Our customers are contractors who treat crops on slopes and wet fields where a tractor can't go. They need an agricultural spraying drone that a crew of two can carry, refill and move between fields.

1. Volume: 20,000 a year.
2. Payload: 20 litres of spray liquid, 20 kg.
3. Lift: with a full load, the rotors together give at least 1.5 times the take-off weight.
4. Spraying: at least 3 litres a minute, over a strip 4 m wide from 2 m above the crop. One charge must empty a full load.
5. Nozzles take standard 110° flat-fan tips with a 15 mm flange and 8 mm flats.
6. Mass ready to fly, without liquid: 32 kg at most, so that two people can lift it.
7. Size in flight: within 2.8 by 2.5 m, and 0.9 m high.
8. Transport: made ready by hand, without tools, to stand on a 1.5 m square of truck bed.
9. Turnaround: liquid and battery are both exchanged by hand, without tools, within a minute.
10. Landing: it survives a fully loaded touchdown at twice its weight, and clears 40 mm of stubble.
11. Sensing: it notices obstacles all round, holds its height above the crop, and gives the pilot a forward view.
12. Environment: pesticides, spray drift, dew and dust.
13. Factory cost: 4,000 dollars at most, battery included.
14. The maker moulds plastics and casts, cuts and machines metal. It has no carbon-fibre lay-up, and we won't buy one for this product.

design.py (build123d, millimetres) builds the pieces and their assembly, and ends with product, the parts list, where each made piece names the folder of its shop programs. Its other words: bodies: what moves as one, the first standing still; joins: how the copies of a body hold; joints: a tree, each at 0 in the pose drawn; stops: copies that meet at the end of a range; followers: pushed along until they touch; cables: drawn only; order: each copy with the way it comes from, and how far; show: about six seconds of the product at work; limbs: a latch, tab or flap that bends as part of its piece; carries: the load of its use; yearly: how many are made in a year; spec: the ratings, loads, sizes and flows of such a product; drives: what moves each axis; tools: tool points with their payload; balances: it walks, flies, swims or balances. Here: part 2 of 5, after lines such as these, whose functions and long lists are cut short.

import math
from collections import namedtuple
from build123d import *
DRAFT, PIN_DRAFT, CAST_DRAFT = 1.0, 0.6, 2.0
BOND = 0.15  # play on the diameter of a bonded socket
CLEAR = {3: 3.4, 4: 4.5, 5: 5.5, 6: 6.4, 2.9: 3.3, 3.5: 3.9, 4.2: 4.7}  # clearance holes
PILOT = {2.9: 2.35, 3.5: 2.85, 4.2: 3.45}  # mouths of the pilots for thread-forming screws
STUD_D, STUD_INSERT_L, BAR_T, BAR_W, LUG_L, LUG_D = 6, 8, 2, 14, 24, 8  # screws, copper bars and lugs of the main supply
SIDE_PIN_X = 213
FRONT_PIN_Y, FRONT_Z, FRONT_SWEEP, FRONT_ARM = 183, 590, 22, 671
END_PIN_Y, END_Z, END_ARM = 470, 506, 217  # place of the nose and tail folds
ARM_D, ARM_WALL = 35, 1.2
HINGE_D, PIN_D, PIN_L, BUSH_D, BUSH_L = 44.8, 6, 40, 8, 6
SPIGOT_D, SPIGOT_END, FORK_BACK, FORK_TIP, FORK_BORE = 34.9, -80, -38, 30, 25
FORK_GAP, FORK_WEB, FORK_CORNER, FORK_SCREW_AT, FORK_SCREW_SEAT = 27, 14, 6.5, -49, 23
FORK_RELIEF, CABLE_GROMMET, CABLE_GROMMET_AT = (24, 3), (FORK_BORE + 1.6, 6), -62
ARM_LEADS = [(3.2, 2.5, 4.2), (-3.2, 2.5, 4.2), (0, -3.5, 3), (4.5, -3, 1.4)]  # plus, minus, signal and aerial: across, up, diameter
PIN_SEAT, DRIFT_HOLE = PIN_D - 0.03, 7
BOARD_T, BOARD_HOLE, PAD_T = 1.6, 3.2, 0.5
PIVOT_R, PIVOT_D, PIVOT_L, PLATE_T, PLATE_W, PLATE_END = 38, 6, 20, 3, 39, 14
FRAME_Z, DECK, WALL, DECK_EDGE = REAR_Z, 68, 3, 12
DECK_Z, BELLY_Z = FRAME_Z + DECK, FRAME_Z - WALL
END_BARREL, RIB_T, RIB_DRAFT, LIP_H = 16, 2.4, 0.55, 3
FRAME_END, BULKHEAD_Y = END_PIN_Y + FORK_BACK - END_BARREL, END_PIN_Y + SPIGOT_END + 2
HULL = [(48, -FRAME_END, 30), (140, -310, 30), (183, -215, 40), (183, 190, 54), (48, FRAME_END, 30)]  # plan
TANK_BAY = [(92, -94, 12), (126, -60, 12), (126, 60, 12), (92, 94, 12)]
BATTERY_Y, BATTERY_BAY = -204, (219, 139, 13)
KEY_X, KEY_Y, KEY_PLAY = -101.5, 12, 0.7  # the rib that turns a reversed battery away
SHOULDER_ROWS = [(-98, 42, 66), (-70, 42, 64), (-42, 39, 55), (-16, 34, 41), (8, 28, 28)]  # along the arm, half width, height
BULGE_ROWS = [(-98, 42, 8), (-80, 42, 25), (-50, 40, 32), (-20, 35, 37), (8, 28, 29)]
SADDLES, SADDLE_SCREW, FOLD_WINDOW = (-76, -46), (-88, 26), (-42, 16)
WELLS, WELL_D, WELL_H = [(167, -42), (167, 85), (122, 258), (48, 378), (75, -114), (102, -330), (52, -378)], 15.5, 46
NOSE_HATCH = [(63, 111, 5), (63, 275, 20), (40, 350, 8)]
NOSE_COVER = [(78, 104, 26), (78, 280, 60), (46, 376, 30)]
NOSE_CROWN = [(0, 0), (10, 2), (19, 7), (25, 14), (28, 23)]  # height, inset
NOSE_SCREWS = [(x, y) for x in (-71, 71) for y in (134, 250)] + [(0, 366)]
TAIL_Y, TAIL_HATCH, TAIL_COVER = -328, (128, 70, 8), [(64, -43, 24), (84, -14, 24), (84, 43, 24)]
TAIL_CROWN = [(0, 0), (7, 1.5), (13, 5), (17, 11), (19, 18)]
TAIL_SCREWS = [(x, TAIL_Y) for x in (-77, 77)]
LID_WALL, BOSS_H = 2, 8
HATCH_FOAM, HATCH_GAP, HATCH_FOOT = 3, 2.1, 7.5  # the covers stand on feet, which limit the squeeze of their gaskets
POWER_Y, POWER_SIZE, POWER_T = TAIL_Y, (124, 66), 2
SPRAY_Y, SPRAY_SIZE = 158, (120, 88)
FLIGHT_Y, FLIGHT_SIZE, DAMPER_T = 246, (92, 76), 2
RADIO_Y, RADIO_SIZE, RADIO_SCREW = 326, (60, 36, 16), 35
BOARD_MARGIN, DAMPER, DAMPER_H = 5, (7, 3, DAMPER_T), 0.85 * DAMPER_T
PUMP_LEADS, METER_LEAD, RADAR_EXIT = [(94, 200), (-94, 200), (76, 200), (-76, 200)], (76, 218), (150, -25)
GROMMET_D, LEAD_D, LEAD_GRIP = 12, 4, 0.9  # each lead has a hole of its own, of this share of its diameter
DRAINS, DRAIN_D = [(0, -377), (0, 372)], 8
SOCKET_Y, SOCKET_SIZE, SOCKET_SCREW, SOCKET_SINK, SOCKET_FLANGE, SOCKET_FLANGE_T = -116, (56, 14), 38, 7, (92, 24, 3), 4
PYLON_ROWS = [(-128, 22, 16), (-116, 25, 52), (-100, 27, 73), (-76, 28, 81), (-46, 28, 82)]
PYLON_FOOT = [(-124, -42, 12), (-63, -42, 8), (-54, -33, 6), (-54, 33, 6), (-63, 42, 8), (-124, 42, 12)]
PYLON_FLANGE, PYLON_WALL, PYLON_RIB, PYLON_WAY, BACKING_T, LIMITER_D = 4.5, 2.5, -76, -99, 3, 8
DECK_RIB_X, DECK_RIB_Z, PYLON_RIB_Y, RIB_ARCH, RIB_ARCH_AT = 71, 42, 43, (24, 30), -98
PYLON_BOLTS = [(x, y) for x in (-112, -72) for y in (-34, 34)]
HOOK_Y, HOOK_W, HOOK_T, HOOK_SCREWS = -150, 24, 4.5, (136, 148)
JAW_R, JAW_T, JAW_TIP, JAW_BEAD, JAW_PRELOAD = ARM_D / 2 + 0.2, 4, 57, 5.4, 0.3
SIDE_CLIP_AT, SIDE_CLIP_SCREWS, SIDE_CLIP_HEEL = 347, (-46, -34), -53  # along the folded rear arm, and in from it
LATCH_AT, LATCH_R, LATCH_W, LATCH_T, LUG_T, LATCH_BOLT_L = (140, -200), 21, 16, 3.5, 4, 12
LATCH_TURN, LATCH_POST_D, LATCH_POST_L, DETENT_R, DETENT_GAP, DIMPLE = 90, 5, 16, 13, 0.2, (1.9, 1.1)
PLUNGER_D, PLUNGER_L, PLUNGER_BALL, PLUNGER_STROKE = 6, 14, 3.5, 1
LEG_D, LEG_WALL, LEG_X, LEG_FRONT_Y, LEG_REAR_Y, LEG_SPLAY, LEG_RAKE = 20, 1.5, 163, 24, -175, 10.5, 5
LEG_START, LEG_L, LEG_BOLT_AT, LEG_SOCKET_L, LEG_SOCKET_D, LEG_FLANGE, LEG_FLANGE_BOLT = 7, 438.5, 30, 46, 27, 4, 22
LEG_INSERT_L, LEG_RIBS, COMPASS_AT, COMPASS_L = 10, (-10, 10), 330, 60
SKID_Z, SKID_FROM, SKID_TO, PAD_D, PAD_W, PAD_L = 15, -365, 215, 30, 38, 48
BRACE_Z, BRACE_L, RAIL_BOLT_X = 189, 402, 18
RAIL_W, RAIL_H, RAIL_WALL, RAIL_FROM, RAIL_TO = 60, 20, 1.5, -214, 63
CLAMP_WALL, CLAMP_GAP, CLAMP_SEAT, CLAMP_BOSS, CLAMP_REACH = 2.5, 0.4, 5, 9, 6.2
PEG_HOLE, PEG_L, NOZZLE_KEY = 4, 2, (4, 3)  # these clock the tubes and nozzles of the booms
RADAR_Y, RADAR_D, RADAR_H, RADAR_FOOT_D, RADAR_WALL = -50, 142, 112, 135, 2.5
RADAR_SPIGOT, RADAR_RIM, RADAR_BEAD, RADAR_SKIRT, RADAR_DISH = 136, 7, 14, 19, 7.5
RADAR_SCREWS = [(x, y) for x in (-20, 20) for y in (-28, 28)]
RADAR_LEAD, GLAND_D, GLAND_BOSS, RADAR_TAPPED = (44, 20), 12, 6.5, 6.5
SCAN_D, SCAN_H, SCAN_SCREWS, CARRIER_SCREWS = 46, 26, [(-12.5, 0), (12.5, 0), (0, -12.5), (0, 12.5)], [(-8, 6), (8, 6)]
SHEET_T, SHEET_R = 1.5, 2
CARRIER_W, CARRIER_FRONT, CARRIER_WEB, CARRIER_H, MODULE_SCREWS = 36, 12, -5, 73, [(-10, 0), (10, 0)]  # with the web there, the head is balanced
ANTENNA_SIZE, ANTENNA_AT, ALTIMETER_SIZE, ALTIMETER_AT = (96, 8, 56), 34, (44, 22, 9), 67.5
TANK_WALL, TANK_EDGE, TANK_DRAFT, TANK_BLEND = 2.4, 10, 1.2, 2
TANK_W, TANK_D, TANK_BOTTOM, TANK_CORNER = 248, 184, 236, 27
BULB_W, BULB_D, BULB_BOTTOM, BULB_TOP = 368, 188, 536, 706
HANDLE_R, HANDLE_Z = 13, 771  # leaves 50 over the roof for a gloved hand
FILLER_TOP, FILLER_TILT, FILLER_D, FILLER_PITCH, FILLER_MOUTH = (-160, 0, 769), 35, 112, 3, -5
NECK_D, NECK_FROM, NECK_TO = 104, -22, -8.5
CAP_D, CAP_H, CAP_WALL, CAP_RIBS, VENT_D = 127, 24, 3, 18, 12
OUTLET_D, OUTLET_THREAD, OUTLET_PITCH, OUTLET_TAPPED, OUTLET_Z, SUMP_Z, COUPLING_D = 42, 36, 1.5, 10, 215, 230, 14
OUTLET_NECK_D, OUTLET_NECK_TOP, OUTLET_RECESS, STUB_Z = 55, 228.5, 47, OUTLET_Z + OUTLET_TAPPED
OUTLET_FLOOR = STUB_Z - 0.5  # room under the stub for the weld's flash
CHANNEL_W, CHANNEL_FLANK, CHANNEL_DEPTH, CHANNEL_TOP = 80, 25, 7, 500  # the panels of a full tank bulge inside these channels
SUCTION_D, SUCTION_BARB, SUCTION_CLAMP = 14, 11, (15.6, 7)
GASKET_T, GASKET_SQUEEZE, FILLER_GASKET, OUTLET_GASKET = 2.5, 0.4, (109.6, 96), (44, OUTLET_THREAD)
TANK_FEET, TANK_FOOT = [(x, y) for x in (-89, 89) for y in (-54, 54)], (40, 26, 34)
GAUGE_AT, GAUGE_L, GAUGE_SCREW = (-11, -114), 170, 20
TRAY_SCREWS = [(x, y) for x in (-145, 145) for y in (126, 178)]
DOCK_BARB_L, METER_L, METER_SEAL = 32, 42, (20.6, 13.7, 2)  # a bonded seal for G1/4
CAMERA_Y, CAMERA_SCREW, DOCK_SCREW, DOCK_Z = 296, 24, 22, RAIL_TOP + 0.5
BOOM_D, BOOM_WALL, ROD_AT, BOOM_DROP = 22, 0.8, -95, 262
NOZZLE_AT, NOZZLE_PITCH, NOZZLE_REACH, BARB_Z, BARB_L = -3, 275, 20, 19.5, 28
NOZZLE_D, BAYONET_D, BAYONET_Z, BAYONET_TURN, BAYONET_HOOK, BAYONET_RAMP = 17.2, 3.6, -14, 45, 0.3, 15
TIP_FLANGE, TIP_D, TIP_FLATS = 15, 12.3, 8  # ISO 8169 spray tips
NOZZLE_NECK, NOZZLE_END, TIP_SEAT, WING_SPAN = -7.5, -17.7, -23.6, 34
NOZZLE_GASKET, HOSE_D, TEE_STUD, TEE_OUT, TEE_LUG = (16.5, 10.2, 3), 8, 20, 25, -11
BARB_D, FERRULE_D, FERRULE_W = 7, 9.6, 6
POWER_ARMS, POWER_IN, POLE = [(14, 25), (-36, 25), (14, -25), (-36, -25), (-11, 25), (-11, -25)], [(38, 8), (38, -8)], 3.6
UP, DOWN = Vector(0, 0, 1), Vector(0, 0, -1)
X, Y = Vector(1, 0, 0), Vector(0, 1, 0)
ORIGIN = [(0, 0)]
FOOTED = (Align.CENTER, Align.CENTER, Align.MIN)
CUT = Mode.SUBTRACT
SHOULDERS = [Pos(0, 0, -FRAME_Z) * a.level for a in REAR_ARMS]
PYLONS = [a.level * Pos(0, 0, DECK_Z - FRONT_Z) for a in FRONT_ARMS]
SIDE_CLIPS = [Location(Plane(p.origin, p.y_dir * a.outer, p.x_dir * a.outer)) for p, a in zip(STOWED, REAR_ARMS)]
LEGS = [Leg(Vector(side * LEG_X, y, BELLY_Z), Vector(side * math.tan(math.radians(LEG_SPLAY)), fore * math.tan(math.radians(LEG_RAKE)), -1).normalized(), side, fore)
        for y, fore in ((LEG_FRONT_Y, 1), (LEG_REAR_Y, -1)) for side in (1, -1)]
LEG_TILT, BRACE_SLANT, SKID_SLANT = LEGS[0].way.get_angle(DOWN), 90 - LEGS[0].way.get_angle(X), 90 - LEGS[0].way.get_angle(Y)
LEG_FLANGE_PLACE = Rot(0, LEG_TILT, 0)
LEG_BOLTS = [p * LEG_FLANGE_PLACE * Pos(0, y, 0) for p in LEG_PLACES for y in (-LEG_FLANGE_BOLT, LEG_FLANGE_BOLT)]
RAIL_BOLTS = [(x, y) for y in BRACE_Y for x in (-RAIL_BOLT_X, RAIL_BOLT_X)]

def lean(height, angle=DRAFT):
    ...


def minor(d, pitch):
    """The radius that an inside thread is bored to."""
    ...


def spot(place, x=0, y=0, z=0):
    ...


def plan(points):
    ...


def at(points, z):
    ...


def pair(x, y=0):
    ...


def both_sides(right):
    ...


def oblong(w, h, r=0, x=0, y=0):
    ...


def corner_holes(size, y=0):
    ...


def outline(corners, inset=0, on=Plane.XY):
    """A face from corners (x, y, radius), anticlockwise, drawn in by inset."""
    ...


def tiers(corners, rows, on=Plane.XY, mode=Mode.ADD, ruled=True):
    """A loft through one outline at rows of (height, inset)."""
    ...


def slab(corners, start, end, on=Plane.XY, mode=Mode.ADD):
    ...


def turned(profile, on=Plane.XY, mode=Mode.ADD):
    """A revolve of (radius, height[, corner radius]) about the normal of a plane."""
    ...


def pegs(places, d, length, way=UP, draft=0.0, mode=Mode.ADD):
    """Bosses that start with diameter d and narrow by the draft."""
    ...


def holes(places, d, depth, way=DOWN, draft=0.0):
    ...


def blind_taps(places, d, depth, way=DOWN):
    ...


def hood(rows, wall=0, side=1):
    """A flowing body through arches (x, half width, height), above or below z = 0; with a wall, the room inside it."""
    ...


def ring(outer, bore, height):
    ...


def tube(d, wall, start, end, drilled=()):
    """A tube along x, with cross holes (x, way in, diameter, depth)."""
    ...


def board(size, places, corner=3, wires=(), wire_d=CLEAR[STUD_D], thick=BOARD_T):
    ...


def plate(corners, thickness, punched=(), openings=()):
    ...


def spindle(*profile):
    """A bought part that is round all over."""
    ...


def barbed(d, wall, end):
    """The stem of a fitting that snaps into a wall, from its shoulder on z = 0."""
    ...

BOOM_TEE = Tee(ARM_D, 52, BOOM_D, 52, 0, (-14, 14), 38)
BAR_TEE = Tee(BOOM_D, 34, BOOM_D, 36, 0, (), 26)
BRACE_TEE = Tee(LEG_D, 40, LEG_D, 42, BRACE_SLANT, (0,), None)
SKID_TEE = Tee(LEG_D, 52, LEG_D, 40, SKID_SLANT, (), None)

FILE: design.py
def tee_screws(tee, hand=1):
    y, slant = tee.run_d / 2 + CLAMP_REACH, math.radians(hand * tee.slant)
    return [(y * math.tan(slant) + side * (tee.branch_d / 2 + CLAMP_REACH) / math.cos(slant), y) for side in (-1, 1)] + [(x, -y) for x in tee.ears]


def tee_bores(tee, hand, mode=CUT):
    pegs([(-tee.run_l / 2 - 8, 0, 0)], tee.run_d, tee.run_l + 16, X, mode=mode)
    turned([(0, 0), (tee.branch_d / 2 - 0.5, 0), (tee.branch_d / 2, tee.run_d / 2 + 0.3), (tee.branch_d / 2, tee.branch_l + 8), (0, tee.branch_l + 8)],
           Plane((0, 0, 0), DOWN, Y.rotate(Axis.Z, -hand * tee.slant)), mode)


def clamp_half(tee, hand=1, stud=False):
    """Half of a tee, its run along x and its branch toward +y. Square tees take two of one piece, slanted ones a cap and a back."""
    screws = tee_screws(tee, hand)
    heads = [p for p in screws if (hand > 0 if tee.slant else p[0] > 0)]
    pilots = [p for p in screws if p not in heads]
    branch = Plane((0, 0, 0), DOWN, Y.rotate(Axis.Z, -hand * tee.slant))
    run, limb, end = tee.run_d / 2 + CLAMP_WALL, tee.branch_d / 2 + CLAMP_WALL - 0.2, tee.run_l / 2
    with BuildPart() as half:
        turned([(0, -end - 2), (run, -end), (run, end), (0, end + 2)], Plane((0, 0, 0), DOWN, X))
        turned([(0, 0), (limb, 0), (limb, tee.branch_l), (0, tee.branch_l + 2)], branch)
        (left, y), (right, _), tip = *screws[:2], branch.z_dir * (tee.branch_l - 2)
        webs = [[(1 - end, 0), (end - 1, 0), (right + 3, y + 1), (tip.X + limb - 2, tip.Y - 2), (tip.X - limb + 2, tip.Y - 2), (left - 3, y + 1)]]
        if len(tee.ears) > 1:
            webs.append([(3 - end, -y - 11, 6), (end - 3, -y - 11, 6), (end - 1.5, 0), (1.5 - end, 0)])
        for web in webs:
            tiers(web, [(0, 0), (CLAMP_GAP + CLAMP_WALL, 0.1)])
        for places, height in ((heads, CLAMP_SEAT), (pilots, CLAMP_BOSS)):
            if places:
                pegs(at(places, 0), 9, height, UP, DRAFT)
        split(bisect_by=Plane.XY.offset(CLAMP_GAP))
        if stud:  # holds the hose tee
            pegs([(0, BARB_Z + TEE_LUG, TEE_STUD)], 7, 9, DOWN, -DRAFT)
            holes([(0, BARB_Z + TEE_LUG, TEE_STUD)], PILOT[2.9], 7.3, DOWN, PIN_DRAFT)
        tee_bores(tee, hand)
        if tee.peg_at:  # a peg for a hole in each tube
            pegs([(0, 0, tee.run_d / 2 - PEG_L), (0, tee.peg_at, tee.branch_d / 2 - PEG_L)], PEG_HOLE - 0.4, PEG_L + 0.5, UP, -4)
        for places, size in ((heads, CLEAR[3.5]), (pilots, PILOT[3.5])):
            if places:
                holes(at(places, CLAMP_GAP), size, CLAMP_BOSS, UP, PIN_DRAFT)
    return half.part


def make_boom_clamp():
    return clamp_half(BOOM_TEE)


def make_bar_clamp():
    return clamp_half(BAR_TEE, stud=True)


def make_brace_clamp_cap():
    return clamp_half(BRACE_TEE)


def make_brace_clamp_back():
    return clamp_half(BRACE_TEE, -1)


def make_skid_clamp_cap():
    return clamp_half(SKID_TEE)


def make_skid_clamp_back():
    return clamp_half(SKID_TEE, -1)


# ---------------------------------------------------------------- spray booms

DROP_ROD = (BOOM_D, BOOM_WALL, ARM_D / 2 + 0.5, BOOM_DROP - BOOM_D / 2 - 1, [(x, Y, PEG_HOLE, BOOM_D) for x in (BOOM_TEE.peg_at, BOOM_DROP - BAR_TEE.peg_at)])
CROSSBAR = (BOOM_D, BOOM_WALL, NOZZLE_REACH, NOZZLE_PITCH - NOZZLE_REACH, [(NOZZLE_PITCH + ROD_AT - NOZZLE_AT, Y, PEG_HOLE, BOOM_D)])
NOZZLE_BORE = [(0, NOZZLE_END), (5.6, NOZZLE_END), (5.25, 10), (3.3, 13), (3.15, BARB_Z + 3), (0, BARB_Z + 3)]
PLUG_CORE = [(0, 9), (3, 9), (3.2, NOZZLE_REACH), (7.6, NOZZLE_REACH), (7.9, 2 * NOZZLE_REACH), (0, 2 * NOZZLE_REACH)]
BARB_BORE = 3.6


def make_drop_rod():
    return tube(*DROP_ROD)


def make_crossbar():
    wide, deep = NOZZLE_KEY
    with BuildPart() as bar:
        add(tube(*CROSSBAR))
        with BuildSketch():
            with Locations(*[(x, 0) for x in CROSSBAR[2:4]]):
                SlotCenterToCenter(2 * deep, wide)
        extrude(amount=BOOM_D, mode=CUT)
    return bar.part


def make_nozzle_body():
    spigot, plug, end = NOZZLE_D / 2, (BOOM_D - 2 * BOOM_WALL - BOND) / 2, 2 * NOZZLE_REACH
    with BuildPart() as body:
        turned([(0, NOZZLE_END), (spigot - 0.6, NOZZLE_END), (spigot, NOZZLE_END + 0.6), (spigot, NOZZLE_NECK), (7.6, NOZZLE_NECK + 1),
                (7.6, 11), (5.5, 14), (5.5, BARB_Z + 5, 1.5), (0, BARB_Z + 5.5)])
        turned([(0, 0), (5.4, 0), (5.4, NOZZLE_REACH - 3), (BOOM_D / 2, NOZZLE_REACH - 2), (BOOM_D / 2, NOZZLE_REACH - 0.05), (plug, NOZZLE_REACH),
                (plug, end - 0.8), (plug - 0.8, end), (0, end)], Plane.YZ)
        turned([(0, 0), (4.2, 0), (4.2, BARB_L - 12), (3.1, BARB_L - 11.8), (3.1, BARB_L - 9.1), (BARB_D / 2, BARB_L - 9), (BARB_D / 2, BARB_L - 3), (2.8, BARB_L), (0, BARB_L)],
               Plane((0, 0, BARB_Z), Y, X))
        for way in (Y, -Y):
            pegs([way * 6 + UP * BAYONET_Z], BAYONET_D, 5.4, way, DRAFT)
        slab(oblong(NOZZLE_KEY[1] + 1, NOZZLE_KEY[0] - 0.2, 0, NOZZLE_REACH + NOZZLE_KEY[1] / 2 - 0.5), plug - 1, BOOM_D / 2 - 0.2)  # key
        turned(NOZZLE_BORE, mode=CUT)
        turned(PLUG_CORE, Plane.YZ, CUT)
        holes([(BARB_L, 0, BARB_Z)], BARB_BORE, BARB_L - 1, -X, PIN_DRAFT)
    return body.part


def bayonet_slots(mode=CUT):
    """Each pin comes in from the rim, passes under a hook and drops into a seat, where the gasket keeps it."""
    r, top, run = BAYONET_D / 2, NOZZLE_NECK, 1 / lean(1, BAYONET_RAMP)
    seat, crest = BAYONET_Z + r - 0.05, 0.6 + BAYONET_HOOK * run
    mouth = crest + 0.4 + 2 * BAYONET_HOOK * run
    slot = [(-r - 0.2, BAYONET_Z - r - 0.6), (13, BAYONET_Z - r - 0.6), (13, top), (mouth, top), (mouth, seat + BAYONET_HOOK), (crest + 0.4, seat - BAYONET_HOOK),
            (crest, seat - BAYONET_HOOK), (0.6, seat), (-r - 0.2, seat, 1.2)]
    for side in (1, -1):
        tiers(slot, [(4, 0), (45, -lean(41, PIN_DRAFT))], Plane((0, 0, 0), X * side, Y * -side), mode)


def make_nozzle_cap():
    bore, floor = NOZZLE_D / 2 + 0.05, TIP_SEAT - 2.2
    with BuildPart() as cap:
        turned([(0, floor), (bore + 2.2, floor, 2.5), (bore + 2.6, NOZZLE_NECK), (0, NOZZLE_NECK)])
        loft([outline(oblong(span, thick, 0.8), on=Plane.XY.offset(z)) for z, span, thick in
              ((floor + 1, 19, 2.2), (NOZZLE_NECK - 8, WING_SPAN - 0.4, 2.5), (NOZZLE_NECK, WING_SPAN, 2.8))], ruled=True)  # finger wings
        holes([(0, 0, TIP_SEAT)], 2 * bore, NOZZLE_NECK - TIP_SEAT, UP, -PIN_DRAFT)
        with BuildSketch(Plane.XY.offset(TIP_SEAT)):  # the flats aim the fan along the crossbar
            Circle(TIP_D / 2 + 0.15)
            Rectangle(2 * TIP_D, TIP_FLATS + 0.2, mode=Mode.INTERSECT)
        extrude(amount=-3, mode=CUT)
        bayonet_slots()
    return cap.part


def make_nozzle_gasket():
    return ring(*NOZZLE_GASKET)


def make_spray_tip():
    with BuildPart() as tip:
        turned([(0.4, -9), (3, -9), (TIP_D / 2, -5), (TIP_D / 2, 0), (TIP_FLANGE / 2, 0), (TIP_FLANGE / 2, 1.8), (2, 1.8), (2, -5), (0.4, -7)])
        slab(both_sides([(1, -10), (0, -7.2)]), -TIP_D, TIP_D, Plane.YZ, CUT)
        for side in (1, -1):
            slab(oblong(2 * TIP_D, TIP_D, y=side * (TIP_FLATS + TIP_D) / 2), -TIP_D, 0, mode=CUT)
    return tip.part


def make_drip_valve():
    return spindle((2, 0), (TIP_FLANGE / 2, 0), (TIP_FLANGE / 2, 1.5), (5, 1.5), (4.5, 28), (2, 28))


def make_hose_tee():
    with BuildPart() as tee:
        pegs([(-22, 0, 0)], BARB_D, 44, X)
        pegs([(0, 0, 0)], BARB_D, 22, Y)
        Box(12, 12, 2 * (TEE_OUT - TEE_STUD))
        slab(oblong(9, 12, 3, y=TEE_LUG + 1.5), TEE_STUD - TEE_OUT, TEE_STUD - TEE_OUT + 3)
        holes([(0, TEE_LUG, 0)], CLEAR[2.9], TEE_OUT)
        holes([(-22, 0, 0)], 4, 44, X)
        holes([(0, 0, 0)], 3.8, 22, Y)
    return tee.part


# ---------------------------------------------------------------- frame

BAYS = [both_sides(TANK_BAY), oblong(*BATTERY_BAY, y=BATTERY_Y)]
FRAME_SCREWS = both_sides(WELLS) + plan(spot(s, SADDLE_SCREW[0], side * SADDLE_SCREW[1]) for s in SHOULDERS for side in (1, -1))
GATED_WELLS = pair(*WELLS[0])
BOARD_SCREWS = corner_holes(POWER_SIZE, POWER_Y) + corner_holes(SPRAY_SIZE, SPRAY_Y) + pair(RADIO_SCREW, RADIO_Y)
FLIGHT_SCREWS = corner_holes(FLIGHT_SIZE, FLIGHT_Y)
POWER_STUDS = [(x, y + POWER_Y) for x, y in POWER_IN]
GROMMETS = [*PUMP_LEADS, METER_LEAD, RADAR_EXIT, GAUGE_AT, (0, CAMERA_Y), *plan(g.top for g in LEGS[:2])]
HUNG_SCREWS = TRAY_SCREWS + pair(CAMERA_SCREW, CAMERA_Y) + [(GAUGE_AT[0] + x, GAUGE_AT[1]) for x in (-GAUGE_SCREW, GAUGE_SCREW)]
CLIP_SCREWS = plan(spot(p, x) for p in SIDE_CLIPS for x in SIDE_CLIP_SCREWS)
HOOK_PLACES = [(side * x, HOOK_Y) for side in (1, -1) for x in HOOK_SCREWS]
LATCH = Pos(*LATCH_AT, DECK_Z)
LATCH_POST = spot(LATCH, -(LATCH_W + LATCH_POST_D) / 2, (LATCH_W + LATCH_POST_D) / 2, -FRAME_Z)
UNDER_PYLONS = [Pos(0, 0, -DECK_Z) * place for place in PYLONS]
END_SOCKETS = [Plane((0, end * (END_PIN_Y + FORK_BACK), END_Z - FRAME_Z), X, Y * -end) for end in (1, -1)]  # z points into the frame
END_BORE = [(0, 0), (SPIGOT_D / 2 + 1, 0), (SPIGOT_D / 2 + 0.45, 0.6), (SPIGOT_D / 2 - 0.06, 56), (0, 56)]


def hull(wall):
    with BuildPart() as shape:
        tiers(both_sides(HULL), [(-bool(wall), wall), (DECK - wall, wall + lean(DECK))])
        fillet(shape.edges().group_by(Axis.Z)[-1], DECK_EDGE - wall)
    return shape.part


def saddle_ribs(side):
    for place in SHOULDERS:
        for x in SADDLES:
            tiers(oblong(2, 84, 0, x), [(0, 0), (side * DECK, -lean(DECK, RIB_DRAFT))], Plane(place), CUT)


def fork_beds(side, mode=CUT):
    for place in SHOULDERS:
        turned([(0, SPIGOT_END - 0.5), (SPIGOT_D / 2, SPIGOT_END - 0.5), (SPIGOT_D / 2, FORK_BACK - 1), (HINGE_D / 2, FORK_BACK - 1),
                (HINGE_D / 2, FORK_TIP), (0, FORK_TIP)], Plane(place.position, DOWN * side, Plane(place).x_dir), mode)


def fold_windows(side, mode=CUT):
    """Where the rear arms swing out of their shoulders."""
    for place, hand in zip(SHOULDERS, (1, -1)):
        tiers(oblong(70, 44, 3, FOLD_WINDOW[0] + 35, hand * (FOLD_WINDOW[1] + 22)), [(-side, 0), (side * DECK, -lean(DECK))], Plane(place), mode)


def webs(grown=0.0):
    """Cuts the ribs that run from deck to belly out of a room, or with grown out of the belly's lips."""
    rows = [(0, -grown), (DECK, -grown - lean(DECK, RIB_DRAFT))]
    for end in (1, -1):  # bulkheads, the second seat of the nose and tail forks
        knee, front, back = HULL[0][0] - 4, BULKHEAD_Y - RIB_T / 2, BULKHEAD_Y + RIB_T / 2  # their ends turn to meet the hull squarely
        tiers([(x, end * y) for x, y in both_sides([(knee, front), (knee + 24, front + 16), (knee + 23, back + 16), (knee - 1, back)])][::end], rows, mode=CUT)
    for leg in LEGS:  # these stand on the leg sockets
        for y in LEG_RIBS:
            tiers(oblong(20, 1.8, 0, leg.side * (LEG_X + 19), leg.top.Y + y), rows, mode=CUT)
    for place in SHOULDERS:  # these close the saddles of each rear fork into a box
        for side in (1, -1):
            tiers(oblong(SADDLES[1] - SADDLES[0], RIB_T, 0, sum(SADDLES) / 2, side * (SHOULDER_ROWS[0][1] - WALL / 2)), rows, Plane(place), CUT)
    for place in UNDER_PYLONS:  # these lead the moment of each front arm into deck and belly
        for y in (-PYLON_RIB_Y, PYLON_RIB_Y):
            reach = (abs(spot(place, 0, y).X) - DECK_RIB_X) / math.cos(math.radians(FRONT_SWEEP)) + 3
            tiers(oblong(reach, RIB_T, 0, -reach / 2, y), rows, Plane(place), CUT)


def make_frame(drilled=True):
    ceiling, deck_screws = DECK - WALL, NOSE_SCREWS + TAIL_SCREWS + HOOK_PLACES
    pocket = oblong(SOCKET_FLANGE[0], SOCKET_FLANGE[1] + 14, SOCKET_FLANGE[2], y=SOCKET_Y - 7)  # drains into the battery bay
    with BuildPart() as frame:
        add(hull(0))
        add([place * hood(SHOULDER_ROWS) for place in SHOULDERS])
        for socket in END_SOCKETS:
            turned([(0, 0), (HINGE_D / 2 - 0.6, 0), (HINGE_D / 2, END_BARREL + 10), (0, END_BARREL + 10)], socket)
            tiers(oblong(2 * FORK_SCREW_SEAT - 0.2, 9), [(0, 0), (END_BARREL + 2, -lean(END_BARREL, PIN_DRAFT))], socket)  # seats of the fork screws
        with BuildPart(mode=CUT):  # the room inside, less the walls of the bays, the ribs and the bosses
            add(hull(WALL))
            add([place * hood(SHOULDER_ROWS, WALL) for place in SHOULDERS])
            for bay in BAYS:
                tiers(bay, [(-2, -WALL), (DECK, -WALL - lean(DECK))], mode=CUT)
            saddle_ribs(1)
            webs()
            for side in (1, -1):  # these stiffen the edges of the nose hatch
                tiers(oblong(2.2, BULKHEAD_Y, 0, side * DECK_RIB_X, BULKHEAD_Y / 2), [(DECK_RIB_Z, 0), (DECK, -lean(DECK - DECK_RIB_Z))], mode=CUT)
            holes(at(FRAME_SCREWS, WELL_H), 8.6, DECK, UP, -PIN_DRAFT)
            holes(at(deck_screws, ceiling - 10) + at(pair(SOCKET_SCREW, SOCKET_Y), ceiling - 10 - SOCKET_SINK), 7.6, 11, UP, -DRAFT)
            tiers(pocket, [(ceiling - SOCKET_SINK, -2.8), (DECK, -3)], mode=CUT)
        for bay in BAYS:
            tiers(bay, [(0, 0), (DECK - 1.2, -lean(DECK)), (DECK, -lean(DECK) - 1.2)], mode=CUT)
        tiers(oblong(10, RIB_T, 0.8, KEY_X - 5, BATTERY_Y + KEY_Y), [(0, -lean(DECK, RIB_DRAFT)), (DECK - 1.5, 0)])
        fork_beds(1)
        fold_windows(1)
        for place, side in zip(UNDER_PYLONS, (-1, 1)):  # the leads pass here
            tiers(oblong(RIB_ARCH[0], 12, 0, RIB_ARCH_AT, side * PYLON_RIB_Y), [(0, 0), (RIB_ARCH[1] - 4, 1), (RIB_ARCH[1], 4)], Plane(place), CUT)
        for socket in END_SOCKETS:
            turned(END_BORE, socket, CUT)
        for opening in (both_sides(NOSE_HATCH), oblong(*TAIL_HATCH, y=TAIL_Y)):
            tiers(opening, [(ceiling, -0.1), (DECK, 0)], mode=CUT)
        tiers(pocket, [(DECK - SOCKET_SINK, -0.3), (DECK, -0.45)], mode=CUT)  # the battery socket wears, and is changed from above
        tiers(oblong(*SOCKET_SIZE, 2, y=SOCKET_Y), [(ceiling - SOCKET_SINK, -0.4), (DECK - SOCKET_SINK, -0.3)], mode=CUT)
        holes(at(plan(spot(p, PYLON_WAY) for p in PYLONS), DECK), 26, WALL, DOWN, -DRAFT)
        holes(at(plan(spot(p, *b) for p in PYLONS for b in PYLON_BOLTS), DECK), LIMITER_D, WALL)
        holes(at(deck_screws, DECK) + at(pair(SOCKET_SCREW, SOCKET_Y), DECK - SOCKET_SINK), PILOT[3.5], 11.5, DOWN, PIN_DRAFT)
        holes(at(FRAME_SCREWS, WELL_H), PILOT[4.2], ceiling - WELL_H, UP, PIN_DRAFT)
        pegs(at([LATCH_AT], ceiling), 12, 10, DOWN, DRAFT)
        pegs([LATCH_POST], 11, LATCH_POST_L / 2 + 2, DOWN, DRAFT)
        holes(at([LATCH_AT], DECK), 6, WALL + 8)  # for an M5 heat-set insert
        holes([LATCH_POST], LATCH_POST_D - 0.04, LATCH_POST_L / 2)  # its pin stops the latch, shut and open
        for turn in (0, LATCH_TURN):
            turned([(0, -DIMPLE[1]), (DIMPLE[0], 0), (0, 0)], Plane(spot(LATCH * Rot(0, 0, turn), DETENT_R, 0, -FRAME_Z)), CUT)
        if drilled:
            holes([socket.from_local_coords((-HINGE_D, 0, FORK_BACK - FORK_SCREW_AT)) for socket in END_SOCKETS], CLEAR[4], 2 * HINGE_D, X)
            holes([s.position for s in SHOULDERS], DRIFT_HOLE, DECK, UP)  # the rear pins are driven out here to change an arm
    return frame.part


def make_belly(drilled=True):
    fork_screws, leg_bolts = plan(spot(s, FORK_SCREW_AT) for s in SHOULDERS), plan(p.position for p in LEG_BOLTS)
    with BuildPart() as belly:
        tiers(both_sides(HULL), [(-WALL, 0.1), (0, 0)])
        add([place * hood(BULGE_ROWS, side=-1) for place in SHOULDERS])
        with BuildPart(mode=CUT):
            add([place * hood(BULGE_ROWS, WALL, -1) for place in SHOULDERS])
            saddle_ribs(-1)
            holes(at(fork_screws, 0), 13, DECK, DOWN, -DRAFT)
            holes(at(FRAME_SCREWS[-4:], 0), WELL_D + 0.6, DECK, DOWN, -DRAFT)
        with BuildPart():  # lips that locate the frame and hold the bead of sealant
            for corners, side in ((both_sides(HULL), 1), *((bay, -1) for bay in BAYS)):
                outer, inner = [[(0, side * (WALL + 0.3)), (LIP_H, side * (WALL + 0.7))], [(0, side * (WALL + 2.2)), (LIP_H, side * (WALL + 2))]][::side]
                with BuildPart():
                    tiers(corners, outer)
                    tiers(corners, inner, mode=CUT)
            webs(0.3)
            for place in SHOULDERS:
                tiers(oblong(-2 * BULGE_ROWS[1][0], 2 * BULGE_ROWS[1][1] + 2), [(0, 0), (LIP_H, -0.2)], Plane(place), CUT)
        for bay in BAYS:
            tiers(bay, [(-2 * WALL, -0.2), (0, 0)], mode=CUT)
        pegs(at(FRAME_SCREWS, 0), WELL_D, WELL_H, UP, DRAFT)
        pegs(at(POWER_STUDS, 0), STUD_D + 6, BOSS_H, UP, DRAFT)
        pegs(at(leg_bolts, 0), 11, LEG_INSERT_L + 1, UP, DRAFT)
        pegs(at(BOARD_SCREWS + FLIGHT_SCREWS, 0), 6.6, BOSS_H, UP, DRAFT)
        pegs(at(HUNG_SCREWS + CLIP_SCREWS, 0), 8.6, 11, UP, DRAFT)
        holes(at(FRAME_SCREWS, WELL_H - WALL), 9.4, DECK, DOWN, -DRAFT)
        holes(at([p for p in FRAME_SCREWS if drilled or p not in GATED_WELLS], WELL_H), CLEAR[4.2], WALL)
        holes(at(BOARD_SCREWS + FLIGHT_SCREWS, BOSS_H), PILOT[2.9], BOSS_H + 0.8, DOWN, PIN_DRAFT)
        holes(at(HUNG_SCREWS + CLIP_SCREWS, -WALL), PILOT[4.2], 12.2, UP, PIN_DRAFT)
        holes(at(leg_bolts, -WALL), 6, LEG_INSERT_L + 2, UP)  # for M5 heat-set inserts
        holes(at(POWER_STUDS, BOSS_H), STUD_D + 1, STUD_INSERT_L + 0.5)
        holes(at(GROMMETS, 0), GROMMET_D, WALL)
        holes(at(DRAINS, 0), DRAIN_D, WALL)
        fork_beds(-1)
        fold_windows(-1)
        holes(at(fork_screws, -FORK_SCREW_SEAT), 8.4, DECK, DOWN, -DRAFT)
        holes(at(fork_screws, 0), CLEAR[4], DECK)
        if drilled:
            holes([s.position for s in SHOULDERS], DRIFT_HOLE, DECK)
    return belly.part


def hatch_cover(corners, crown, screws):
    top, inner = crown[-1][0], []
    for k, (z, inset) in enumerate(crown):
        before, after = crown[max(k - 1, 0)], crown[min(k + 1, len(crown) - 1)]
        slope = math.atan2(after[1] - before[1], after[0] - before[0])
        inner.append((top - LID_WALL if z == top else z - LID_WALL * math.sin(slope), inset + LID_WALL * math.cos(slope)))
    with BuildPart() as cover:
        tiers(corners, crown, ruled=False)
        with BuildPart(mode=CUT):
            tiers(corners, inner, ruled=False)
            holes(at(screws, 0), 8 + 2 * LID_WALL, top, UP, -DRAFT)
        holes(at(screws, WALL), 8, top, UP, -DRAFT)
        pegs(at(screws, 0), HATCH_FOOT, HATCH_GAP, DOWN, DRAFT)
        holes(at(screws, WALL), CLEAR[3.5], WALL + HATCH_GAP, DOWN, -DRAFT)
    return cover.part


def make_nose_cover():
    return hatch_cover(both_sides(NOSE_COVER), NOSE_CROWN, NOSE_SCREWS)


def make_rear_cover():
    return hatch_cover(both_sides(TAIL_COVER), TAIL_CROWN, [(x, 0) for x, _ in TAIL_SCREWS])


NOSE_GASKET = (both_sides(NOSE_COVER), HATCH_FOAM, [(NOSE_SCREWS, HATCH_FOOT)], [both_sides(NOSE_HATCH)])
REAR_GASKET = (both_sides(TAIL_COVER), HATCH_FOAM, [([(x, 0) for x, _ in TAIL_SCREWS], HATCH_FOOT)], [oblong(*TAIL_HATCH)])


def make_nose_gasket():
    return plate(*NOSE_GASKET)


def make_rear_gasket():
    return plate(*REAR_GASKET)


PYLON_SOCKET = Plane((FORK_BACK, 0, FRONT_Z - DECK_Z), UP, -X)

PYLON_BORE_L = FORK_BACK - SPIGOT_END + 2


def make_front_pylon(bored=True):
    top, barrel = PYLON_ROWS[-1][2] + 2, FORK_BACK - PYLON_FOOT[2][0] + 3
    with BuildPart() as pylon:
        add(hood(PYLON_ROWS))
        tiers(PYLON_FOOT, [(0, 0.5), (top, 0.5 + lean(top))], mode=Mode.INTERSECT)
        tiers(PYLON_FOOT, [(0, 0), (PYLON_FLANGE, 0.1)])
        turned([(0, 0), (HINGE_D / 2 - 1, 0), (HINGE_D / 2 - 0.5, barrel), (0, barrel)], PYLON_SOCKET)
        tiers(oblong(2 * FORK_SCREW_SEAT - 0.5, 9), [(0, 0), (barrel, -0.4)], PYLON_SOCKET)  # seats of the fork screws
        with BuildPart(mode=CUT):
            add(hood(PYLON_ROWS, PYLON_WALL))
            tiers(PYLON_FOOT, [(-1, 3.2), (top, 3.2 + lean(top, 1.2))], mode=Mode.INTERSECT)
            tiers(oblong(2.2, 70, 0, PYLON_RIB), [(32, 0), (top, -lean(top - 32, 1.3))], mode=CUT)  # carries the end of the spigot
        holes(at(PYLON_BOLTS, 0), CLEAR[5], PYLON_FLANGE, UP, -4)
        if bored:
            holes([PYLON_SOCKET.origin], ARM_D, PYLON_BORE_L, -X)
            holes([(FORK_SCREW_AT, 0, top)], CLEAR[4], HINGE_D + 10)
    return pylon.part


BACKING_OUTLINE = oblong(52, 81, 7, sum(b[0] for b in PYLON_BOLTS) / 4)
BACKING_HOLES = [(PYLON_BOLTS, CLEAR[5]), ([(PYLON_WAY, 0)], 28)]


def make_backing_plate():
    return plate(BACKING_OUTLINE, BACKING_T, BACKING_HOLES)


def arm_clip(strut, screws, size):
    """Lies in x and y about a folded arm, which lifts the upper jaw by 3 as it goes in or out."""
    half, outer, drafted = HOOK_W / 2, JAW_R + JAW_T, [(-HOOK_W / 2, 0.15), (0, 0), (HOOK_W / 2, 0.15)]
    tip = X.rotate(Axis.Z, JAW_TIP)
    with BuildPart() as clip:
        tiers(strut, drafted)
        turned([(0, -half), (outer - 0.15, -half), (outer, 0), (outer - 0.15, half), (0, half)])
        tiers([(-1, 0), (2, -30), (30, -30), *plan([tip * 40])], [(z, -inset) for z, inset in drafted], mode=CUT)
        for way in (UP, DOWN):
            pegs([tip * ((ARM_D + JAW_BEAD) / 2 - JAW_PRELOAD)], JAW_BEAD, half, way, PIN_DRAFT)
        turned([(0, -half), (JAW_R + 0.15, -half), (JAW_R, 0), (JAW_R + 0.15, half), (0, half)], mode=CUT)
        if screws:
            holes(screws, size, HOOK_T, Y)
    return clip.part


HOOK_HOLES = [(x - SIDE_PIN_X, DECK_Z - FRONT_Z, 0) for x in HOOK_SCREWS]
HOOK_HEEL = HOOK_HOLES[0][0] - 6
SIDE_CLIP_HOLES = [(x, -WALL - HOOK_T, 0) for x in SIDE_CLIP_SCREWS]


def make_stowage_hook(drilled=True):
    heel, toe, foot = HOOK_HEEL, HOOK_HOLES[1][0] + 20, DECK_Z - FRONT_Z
    with BuildPart() as hook:
        add(arm_clip([(heel, foot, 1), (toe, foot, 2), (-11.5, -15), (-14.5, -12), (toe - 1.7, foot + HOOK_T, 2), (heel, foot + HOOK_T, 1)], HOOK_HOLES * drilled, CLEAR[3.5]))
        tiers([(toe - 17, foot + 3), (toe, foot + 3), (-14, -14), (-18.7, -5)], [(-1.3, 0.1), (0, 0), (1.3, 0.1)])  # gusset
    return hook.part


def make_side_clip(drilled=True):
    heel, foot = SIDE_CLIP_HEEL, -WALL - HOOK_T
    return arm_clip([(heel, foot, 1), (-14, foot), (-14, -WALL), (heel, -WALL, 1)], SIDE_CLIP_HOLES * drilled, CLEAR[4.2])


def make_battery_latch(tapped=True):
    with BuildPart() as latch:
        tiers(oblong(2 * LATCH_R, LATCH_W, 7.5), [(LUG_T, 0), (LUG_T + LATCH_T, 0.1)])
        tiers(oblong(15, 2.6, 1, 9 - LATCH_R), [(LUG_T + LATCH_T, 0), (LATCH_BOLT_L - 1, 0.2)])  # finger grip
        for x, d, bottom, top in ((0, 12.4, 0, LATCH_BOLT_L - 0.5), (DETENT_R, 11, DETENT_GAP, DETENT_GAP + PLUNGER_L)):
            pegs([(x, 0, LUG_T)], d, top - LUG_T, UP, DRAFT)
            pegs([(x, 0, LUG_T)], d, LUG_T - bottom, DOWN, DRAFT)
        holes([(0, 0, LATCH_BOLT_L)], PIVOT_D + 0.2, LATCH_BOLT_L, DOWN, -PIN_DRAFT)
        holes([(DETENT_R, 0, DETENT_GAP + PLUNGER_L)], PLUNGER_D if tapped else 4.5, PLUNGER_L, DOWN, 0 if tapped else -PIN_DRAFT)
    return latch.part


def make_ball_plunger():
    r, ball = PLUNGER_D / 2, PLUNGER_BALL / 2
    with BuildPart() as body:
        turned([(ball - 0.05, 0), (r - 0.5, 0), (r, 0.5), (r, PLUNGER_L), (0, PLUNGER_L), (0, 8), (ball + 0.05, 8), (ball + 0.05, 0.2), (ball - 0.05, 0.2)])
        slab(oblong(PLUNGER_D, 1), PLUNGER_L - 1.2, PLUNGER_L, mode=CUT)
    return body.part


def make_power_board():
    return board(POWER_SIZE, corner_holes(POWER_SIZE), wires=POWER_IN, thick=POWER_T)


def make_spray_board():
    return board(SPRAY_SIZE, corner_holes(SPRAY_SIZE))


def make_flight_board():
    return board(FLIGHT_SIZE, corner_holes(FLIGHT_SIZE))


def make_board_damper():
    return ring(*DAMPER)


def grommet(hole, lead, wall, places=ORIGIN):
    """In a wall whose top is on z = 0, with a tight hole for each lead."""
    r = hole / 2
    with BuildPart() as piece:
        turned([(0, -wall - 1.5), (r, -wall - 1.5), (r + 0.4, -wall), (r, -wall), (r, 0), (r + 1.5, 0), (r + 1, 1.5), (0, 1.5)])
        holes(at(places, 1.5), LEAD_GRIP * lead, wall + 3)
    return piece.part


def fold_grommet(leads):
    """Slit from the rim to each hole, so that it closes round the finished harness; the slits are left out"""
    with BuildPart() as piece:
        for way in (UP, DOWN):
            pegs([(0, 0, 0)], CABLE_GROMMET[0], CABLE_GROMMET[1] / 2, way, 5)
            for x, y, d in leads:
                holes([(x, y, 0)], LEAD_GRIP * d, CABLE_GROMMET[1] / 2, way, -DRAFT)
    return piece.part


def make_cable_grommet():
    return fold_grommet(ARM_LEADS[:-1])


def make_front_cable_grommet():
    return fold_grommet(ARM_LEADS)


def make_hull_drain():
    return spindle((1, -3), (6, -3), (7, 0), *barbed(DRAIN_D, WALL, WALL + 2.5), (1, WALL + 2.5))


def make_radio_link():
    w, d, h = RADIO_SIZE
    with BuildPart() as radio:
        slab(oblong(2 * RADIO_SCREW + 8, 10, 3), 0, BOARD_T)
        slab(oblong(w, d, 3), 0, h - 4)
        with Locations((0, 0, h - 4)), GridLocations(5, 0, 11, 1):
            Box(1.5, d - 2, 4, align=FOOTED)  # fins
        holes(at(pair(RADIO_SCREW), BOARD_T), BOARD_HOLE, BOARD_T)
    return radio.part


def make_camera():
    with BuildPart() as camera:
        slab(oblong(2 * CAMERA_SCREW + 14, 18, 4), -3, 0)
        slab(oblong(24, 24, 3, y=6), -14, -3)
        slab(oblong(112, 30, 12, y=-27), -34, -8, Plane.XZ)
        pegs([(x, 34, -27) for x in (-38, 0, 38)], 22, 3, Y, 20)  # the lens, between two lamps
        holes(at(pair(CAMERA_SCREW), 0), CLEAR[4.2], 3)
        holes([(0, 0, 0)], GROMMET_D + 2, 2)
    return camera.part


# ---------------------------------------------------------------- landing gear and radar

LEG = (LEG_D, LEG_WALL, LEG_START, LEG_START + LEG_L, [(LEG_BOLT_AT, DOWN, CLEAR[4], LEG_D)])
SKID = (LEG_D, LEG_WALL, SKID_FROM, SKID_TO)
BRACE = (LEG_D, LEG_WALL, -BRACE_L / 2, BRACE_L / 2, [(x, DOWN, CLEAR[5], LEG_D) for x in (-RAIL_BOLT_X, RAIL_BOLT_X)])
RADAR_ON_RAIL = [(x, y + RADAR_Y) for x, y in RADAR_SCREWS]
RAIL_HOLES = [(at(RAIL_BOLTS, 0), CLEAR[5], DOWN), (at(RADAR_ON_RAIL, -RAIL_H), CLEAR[4], UP), (at(pair(DOCK_SCREW), 0), 6, DOWN),
              (at(RAIL_BOLTS, -RAIL_H), 10, UP), (at(RADAR_ON_RAIL, 0), 8, DOWN)]  # each head passes through the near wall


def make_leg():
    return tube(*LEG)


def make_skid():
    return tube(*SKID)


def make_brace():
    return tube(*BRACE)


def make_leg_socket(drilled=True):
    flange, reach = Plane(LEG_FLANGE_PLACE), LEG_FLANGE_BOLT + 8
    shape = both_sides([(8, -reach, 6), (17, -8, 10), (17, 8, 10), (8, reach, 6)])
    under = Plane((0, 0, -LEG_FLANGE / math.cos(math.radians(LEG_TILT))), flange.x_dir, flange.z_dir)
    with BuildPart() as socket:
        pegs([(0, 0, -LEG_SOCKET_L)], LEG_SOCKET_D - 0.4, LEG_SOCKET_L + 5, UP, -PIN_DRAFT)
        split(bisect_by=flange, keep=Keep.BOTTOM)
        loft([outline(shape, 0, flange), outline(shape, 0.15, under)], ruled=True)
        turned([(0, -LEG_SOCKET_L), (LEG_D / 2 + 1, -LEG_SOCKET_L), (LEG_D / 2 + 0.48, 0.6 - LEG_SOCKET_L), (LEG_D / 2 + 0.12, -LEG_START),
                (LEG_D / 2 - 1.5, -LEG_START), (LEG_D / 2 - 1.2, 5), (0, 5)], mode=CUT)
        if drilled:
            holes([spot(LEG_FLANGE_PLACE, 0, y) for y in (-LEG_FLANGE_BOLT, LEG_FLANGE_BOLT)], CLEAR[5], LEG_FLANGE + 1, -flange.z_dir)
            holes([(-LEG_D, 0, -LEG_BOLT_AT)], CLEAR[4], 2 * LEG_D, X)
    return socket.part


def make_skid_pad():
    wall = (PAD_D - LEG_D) / 2
    with BuildPart() as pad:
        slab(oblong(PAD_D, PAD_W, 12), wall - PAD_L, wall)
        fillet(pad.edges().group_by(Axis.Z)[-1], 5)
        turned([(0, 0), (LEG_D / 2 - 0.5, 0), (LEG_D / 2 - 0.5, wall + 1 - PAD_L), (LEG_D / 2 + 0.6, wall - PAD_L), (0, wall - PAD_L)], mode=CUT)
    return pad.part


def make_radar_rail():
    with BuildPart() as rail:
        slab(oblong(RAIL_W, RAIL_H, 2, y=-RAIL_H / 2), -RAIL_TO, -RAIL_FROM, Plane.XZ)
        slab(oblong(RAIL_W - 2 * RAIL_WALL, RAIL_H - 2 * RAIL_WALL, 0.5, y=-RAIL_H / 2), -RAIL_TO, -RAIL_FROM, Plane.XZ, CUT)
        for places, size, way in RAIL_HOLES:
            holes(places, size, RAIL_WALL, way)
    return rail.part


RADAR_GROOVE_W = 2.8
RADAR_GROOVES = [(RADAR_SPIGOT / 2 - 0.6, -RADAR_BEAD), (RADAR_SPIGOT / 2 - 1.5, -RADAR_RIM - RADAR_GROOVE_W / 2)]  # for the radome's bead, and for the O-ring


def make_radar_base(stock=0.0):
    """With stock: the casting before it is turned and drilled."""
    rim, spigot, wall, half = RADAR_D / 2, RADAR_SPIGOT / 2, RADAR_WALL, RADAR_GROOVE_W / 2
    skirt = [(spigot + stock, -RADAR_SKIRT), (spigot + 1.8 * stock, -RADAR_RIM - stock)] if stock else [
        (spigot - 0.7, -RADAR_SKIRT), (spigot, 1.8 - RADAR_SKIRT), *(p for r, z in RADAR_GROOVES for p in ((spigot, z - half), (r, z - half), (r, z + half), (spigot, z + half)))][:-1]
    with BuildPart() as base:
        turned([(0, -RADAR_DISH), (21, -RADAR_DISH), (24, -wall), (spigot - 3.6, -wall, 1), (spigot - 3, -RADAR_SKIRT), *skirt, (rim, -RADAR_RIM - stock),
                (rim - 0.25, 0), (22.5, 0), (19.5, wall - RADAR_DISH), (0, wall - RADAR_DISH)])
        pegs(at(RADAR_SCREWS, -wall), 9, 10, DOWN, CAST_DRAFT)
        pegs(at([RADAR_LEAD], -wall), GLAND_D + 8, GLAND_BOSS - wall, DOWN, CAST_DRAFT)
        if not stock:
            blind_taps(at(RADAR_SCREWS, 0), 4, RADAR_TAPPED)
            holes(at([RADAR_LEAD], 0), GLAND_D, GLAND_BOSS)
            holes(at(SCAN_SCREWS, 0), CLEAR[3], 10)
    return base.part


def make_radome():
    top, foot, bore, wall, half = RADAR_D / 2, RADAR_FOOT_D / 2, RADAR_SPIGOT / 2, RADAR_WALL, RADAR_GROOVE_W / 2
    bead = [(bore + 0.08, half - RADAR_BEAD), (bore - 0.45, -RADAR_BEAD - 0.4), (bore - 0.45, -half - RADAR_BEAD), (bore + 0.06, -half - RADAR_BEAD)]
    with BuildPart() as radome:
        turned([(0, -RADAR_H), (foot, -RADAR_H, 12), (top, -RADAR_RIM), (bore + 0.5, -RADAR_RIM), (bore + 0.14, -RADAR_RIM - 0.6), *bead, (bore, -RADAR_SKIRT - 1),
                (foot - wall, wall - RADAR_H, 12 - wall), (0, wall - RADAR_H)])
    return radome.part


def make_radar_gland():
    with BuildPart() as gland:
        with BuildSketch():
            RegularPolygon(7.5, 6, major_radius=False)
        extrude(amount=3.5)
        turned([(0, -8), (GLAND_D / 2, -8), (GLAND_D / 2, 5.5), (8.4, 5.5), (8.4, 16), (6, 22), (0, 22)])
        turned([(0, -8), (4, -8), (4, 12), (2, 14), (2, 19), (3.5, 22), (0, 22)], mode=CUT)
    return gland.part


def make_scan_stator():
    with BuildPart() as stator:
        turned([(0, -20), (19, -20), (19, -6), (20, -6), (20, 0), (0, 0)])
        holes(at(SCAN_SCREWS, 0), 3, 7)
    return stator.part


def make_scan_rotor():
    with BuildPart() as rotor:
        turned([(0, -SCAN_H), (SCAN_D / 2, -SCAN_H, 1.5), (SCAN_D / 2, -6.5), (19.05, -6.5), (19.05, -20.05), (0, -20.05)])
        holes(at(CARRIER_SCREWS, -SCAN_H), 3, 5.2, UP)
    return rotor.part


def make_antenna_carrier():
    back, outer = CARRIER_WEB - SHEET_T, SHEET_R + SHEET_T
    with BuildPart() as carrier:
        slab([(CARRIER_FRONT, -SHEET_T), (CARRIER_FRONT, 0), (back, 0, outer), (back, -CARRIER_H), (CARRIER_WEB, -CARRIER_H), (CARRIER_WEB, -SHEET_T, SHEET_R)],
             -CARRIER_W / 2, CARRIER_W / 2, Plane.YZ)
        holes(at(CARRIER_SCREWS, 0), CLEAR[3], SHEET_T)
        holes([(x, back, -z) for x, _ in MODULE_SCREWS for z in (ANTENNA_AT, ALTIMETER_AT)], CLEAR[3], SHEET_T, Y)
    return carrier.part


def make_radar_antenna():
    w, t, h = ANTENNA_SIZE
    with BuildPart() as antenna:
        slab(oblong(w, h, 4), -t, 0, Plane.XZ)
        with Locations(Plane.XZ.offset(-t)), GridLocations(14, 14, 6, 4):
            Box(7, 7, 0.4)  # patches
        holes(at(MODULE_SCREWS, 0), 3, 6, Y)
    return antenna.part


def make_height_radar():
    """Looks down through the floor of the radome."""
    w, d, h = ALTIMETER_SIZE
    with BuildPart() as radar:
        slab(oblong(w, d, 2, y=d / 2), -h / 2, h / 2)
        with Locations((0, d / 2, -h / 2)), GridLocations(10, 10, 4, 2):
            Box(5, 5, 0.4)  # patches
        holes(at(MODULE_SCREWS, 0), 3, 6, Y)
    return radar.part


def make_compass():
    """Potted in a stick that lies low in a front leg, far from the motors' supply"""
    r = (LEG_D - 2 * LEG_WALL - BOND) / 2
    return spindle((0, -COMPASS_L), (r, -COMPASS_L), (r, -2), (r - 1, 0), (0, 0))


# ---------------------------------------------------------------- tank and pumps

FILLER = Pos(FILLER_TOP) * Rot(0, -FILLER_TILT, 0)
VALVE_Z = OUTLET_Z - GASKET_T + GASKET_SQUEEZE  # top of the outlet valve's flange


def tank_block(width, depth, bottom, front, roof):
    """The flat-sided kernel of one part of the tank, an edge radius inside its skin. It leans away from the parting, y = 0."""
    x, y, z = width / 2 - TANK_EDGE, depth / 2 - TANK_EDGE, bottom + TANK_EDGE
    flank = x - lean(y - TANK_CORNER, TANK_DRAFT)
    with BuildPart() as block:
        slab(both_sides([(x - TANK_CORNER, -y), (flank, TANK_CORNER - y), (x, 0), (flank, y - TANK_CORNER), (x - TANK_CORNER, y)]), bottom, HANDLE_Z)
        slab(both_sides([(0, z), (y + 1, z + lean(y + 1, TANK_DRAFT)), *roof]), -width, width, Plane.YZ, Mode.INTERSECT)
        if front:
            slab(both_sides(front), -depth, depth, Plane.XZ, Mode.INTERSECT)
    return block.part


def creases(shape):
    """The edges at which two faces meet at an angle."""
    normals = {}
    for face in shape.faces():
        for edge in face.edges():
            normals.setdefault(edge, []).append(face.normal_at(edge @ 0.5))
    return [edge for edge, both in normals.items() if both[0].get_angle(both[-1]) > 8]


def tank_body(wall=0.0, past=0.0):
    """The tank's skin, or with a wall the room inside it; its outlet runs on by past."""
    top, y = BULB_TOP - TANK_EDGE, BULB_D / 2 - TANK_EDGE + 1
    lower = tank_block(TANK_W, TANK_D, TANK_BOTTOM, None, [(y, BULB_BOTTOM + 40)])
    bulb = tank_block(BULB_W, BULB_D, BULB_BOTTOM, [(159, BULB_BOTTOM), (180, 604), (180, 661), (138, 710)], [(y, top - 24), (y - 23, top - lean(y - 23, TANK_DRAFT)), (0, top)])
    with BuildPart() as bar:
        slab(oblong(176, 2, 0, 3, HANDLE_Z - 1), -1.5, 1.5, Plane.XZ)
    with BuildPart() as post:
        slab([(140, 688), (165, 678), (92, HANDLE_Z), (62, HANDLE_Z - 2)], -1.4, 1.4, Plane.XZ)
    neck, outlet = FILLER_D / 2 - wall, OUTLET_D / 2 - wall
    with BuildPart() as body:
        for kernel, radius, blend in ((lower, TANK_EDGE, 0), (bulb, TANK_EDGE, TANK_BLEND), (post.part, HANDLE_R + 1, 0.9), (bar.part, HANDLE_R, 0)):
            add(kernel.solid().offset_3d(None, radius - wall))
            if blend:
                fillet(creases(body.part), wall + blend)
        turned([(0, -140), (neck, -140), (neck, NECK_FROM - 4 - 0.4 * wall), (NECK_D / 2 - wall, NECK_FROM - 0.4 * wall), (NECK_D / 2 - wall, FILLER_MOUTH - wall),
                (0, FILLER_MOUTH - wall)], Plane(FILLER))
        fillet([e for e in creases(body.part) if e.center().X < 0 and e.geom_type != GeomType.CIRCLE], wall + TANK_BLEND)
        turned([(0, STUB_Z - past), (outlet, STUB_Z - past), (outlet, SUMP_Z + wall, wall + 1.5), (OUTLET_D / 2 + 8, SUMP_Z + 0.6 + wall),
                (66, TANK_BOTTOM + 4 + wall), (0, TANK_BOTTOM + 4 + wall)])
        floor = TANK_D / 2 - CHANNEL_DEPTH - wall
        for face in (Plane.XZ, Plane.XZ.rotated((0, 0, 180))):
            tiers(oblong(CHANNEL_W, CHANNEL_TOP, TANK_EDGE, y=CHANNEL_TOP / 2), [(floor, 0), (floor + 1.1 * CHANNEL_DEPTH, -1.1 * CHANNEL_FLANK)], face, CUT)
    return body.part


def make_tank():
    with BuildPart() as tank:
        add(tank_body())
        add(tank_body(TANK_WALL, 1), mode=CUT)
        holes([spot(FILLER, z=FILLER_MOUTH + 1)], FILLER_GASKET[1], TANK_WALL + 2, -Plane(FILLER).z_dir)
    return tank.part


OUTLET_BORE = [(OUTLET_RECESS / 2, VALVE_Z), (OUTLET_RECESS / 2, OUTLET_Z), (OUTLET_THREAD / 2, OUTLET_Z), (OUTLET_THREAD / 2, OUTLET_FLOOR),
               (OUTLET_D / 2, OUTLET_FLOOR), (OUTLET_D / 2, OUTLET_NECK_TOP)]
FOOT_TOP = Plane.XY.rotated((TANK_DRAFT, 0, 0))


def make_outlet_neck():
    """Spin-welded to the tank's stub. The valve's flange seats on its rim, which confines the gasket."""
    return spindle((OUTLET_NECK_D / 2, OUTLET_NECK_TOP), (OUTLET_NECK_D / 2, VALVE_Z), *OUTLET_BORE)


def make_tank_foot():
    """Its sole is level, and its top follows the draft of the tank's floor."""
    w, d, h = TANK_FOOT
    with BuildPart() as foot:
        tiers(oblong(w, d, 12), [(-h, lean(h, 1.5)), (1, 0)])
        fillet(foot.edges().group_by(Axis.Z)[0], 2)
        tiers(oblong(w, d, 12), [(TANK_WALL - h, TANK_WALL + lean(h, 1.5)), (1, TANK_WALL)], mode=CUT)
        split(bisect_by=FOOT_TOP, keep=Keep.BOTTOM)
    return foot.part


NECK_PROFILE = [(FILLER_D / 2 - 2, NECK_TO), (FILLER_D / 2, NECK_TO - 2), (FILLER_D / 2, NECK_FROM)]
CAP_BORE = [(FILLER_D / 2 + 0.5, -CAP_H), (minor(FILLER_D, FILLER_PITCH), 2.1 - CAP_H), (minor(FILLER_D, FILLER_PITCH), -CAP_WALL)]


def make_filler_neck():
    with BuildPart() as neck:
        turned([(NECK_D / 2, NECK_TO), *NECK_PROFILE, (NECK_D / 2, NECK_FROM)])
    return neck.part


def make_filler_cap(stock=0.0):
    """With stock: the moulding before it is bored and threaded."""
    thread, outer, crest = FILLER_D / 2, FILLER_D / 2 + CAP_WALL, CAP_BORE[-1][0]
    bore = ([(crest - stock, -CAP_H), (crest - stock - lean(CAP_H, PIN_DRAFT), -CAP_WALL)] if stock else
            [CAP_BORE[0], (thread, 0.5 - CAP_H), (thread, NECK_TO + 0.5), (crest, NECK_TO + 0.5), CAP_BORE[-1]])
    with BuildPart() as cap:
        turned([(0, -CAP_H), (CAP_D / 2, -CAP_H), (CAP_D / 2 - 0.05, 2.5 - CAP_H), (outer, 2.5 - CAP_H), (outer - lean(CAP_H), 0, 2), (0, 0)])
        for k in range(CAP_RIBS):
            tiers(oblong(CAP_D - 2 * outer, 2.4, 1, outer - 0.3), [(2 - CAP_H, 0), (-2, 0.3)], Plane.XY.rotated((0, 0, k * 360 / CAP_RIBS)))
        turned([(0, -CAP_H), *bore, (VENT_D / 2, -CAP_WALL), (VENT_D / 2, 0), (0, 0)], mode=CUT)
    return cap.part


def make_filler_gasket():
    return ring(*FILLER_GASKET, GASKET_T)


def make_outlet_gasket():
    return ring(*OUTLET_GASKET, GASKET_T)


def make_vent():
    return spindle((1, -8), *barbed(VENT_D, CAP_WALL, -8)[::-1], (9, 0), (8, 3), (1, 3))


def make_outlet_valve():
    """A self-closing socket under a strainer. It ends above the soles of the tank's feet."""
    flange, thread, bore = OUTLET_NECK_D / 2, OUTLET_THREAD / 2, COUPLING_D / 2 + 0.1
    return spindle((bore, -4), (bore + 3, -7), (flange, -7, 2), (flange, 0), (thread, 0), (thread, OUTLET_TAPPED), (16, OUTLET_TAPPED), (15, 30), (13.5, 30), (14.5, 8), (bore, 8))


DOCK_BARB = Plane((0, 4, 8), X, Y.rotate(Axis.X, 25))
DOCK_PORT = Pos(0, 0, DOCK_Z) * Location(DOCK_BARB.offset(DOCK_BARB_L))


def suction_barb(length, on):
    r = SUCTION_BARB / 2
    turned([(0, 0), (r, 0), (r, length - 6), (r - 0.6, length - 6), (r - 0.6, length - 4), (r, length - 4), (r - 0.8, length), (0, length)], on)


def make_tank_dock():
    with BuildPart() as dock:
        slab(oblong(2 * DOCK_SCREW + 12, 18, 5), 0, 3)
        turned([(0, 0), (14, 0), (14, 22), (COUPLING_D / 2, 22), (COUPLING_D / 2, 37.5), (COUPLING_D / 2 - 1.5, 39), (0, 39)])
        suction_barb(DOCK_BARB_L, DOCK_BARB)
        holes([(0, 0, 4)], 8, 35, UP)
        holes([DOCK_BARB.offset(-2).origin], 7.5, DOCK_BARB_L + 2, DOCK_BARB.z_dir)
        holes(at(pair(DOCK_SCREW), 3), CLEAR[4], 3)
    return dock.part
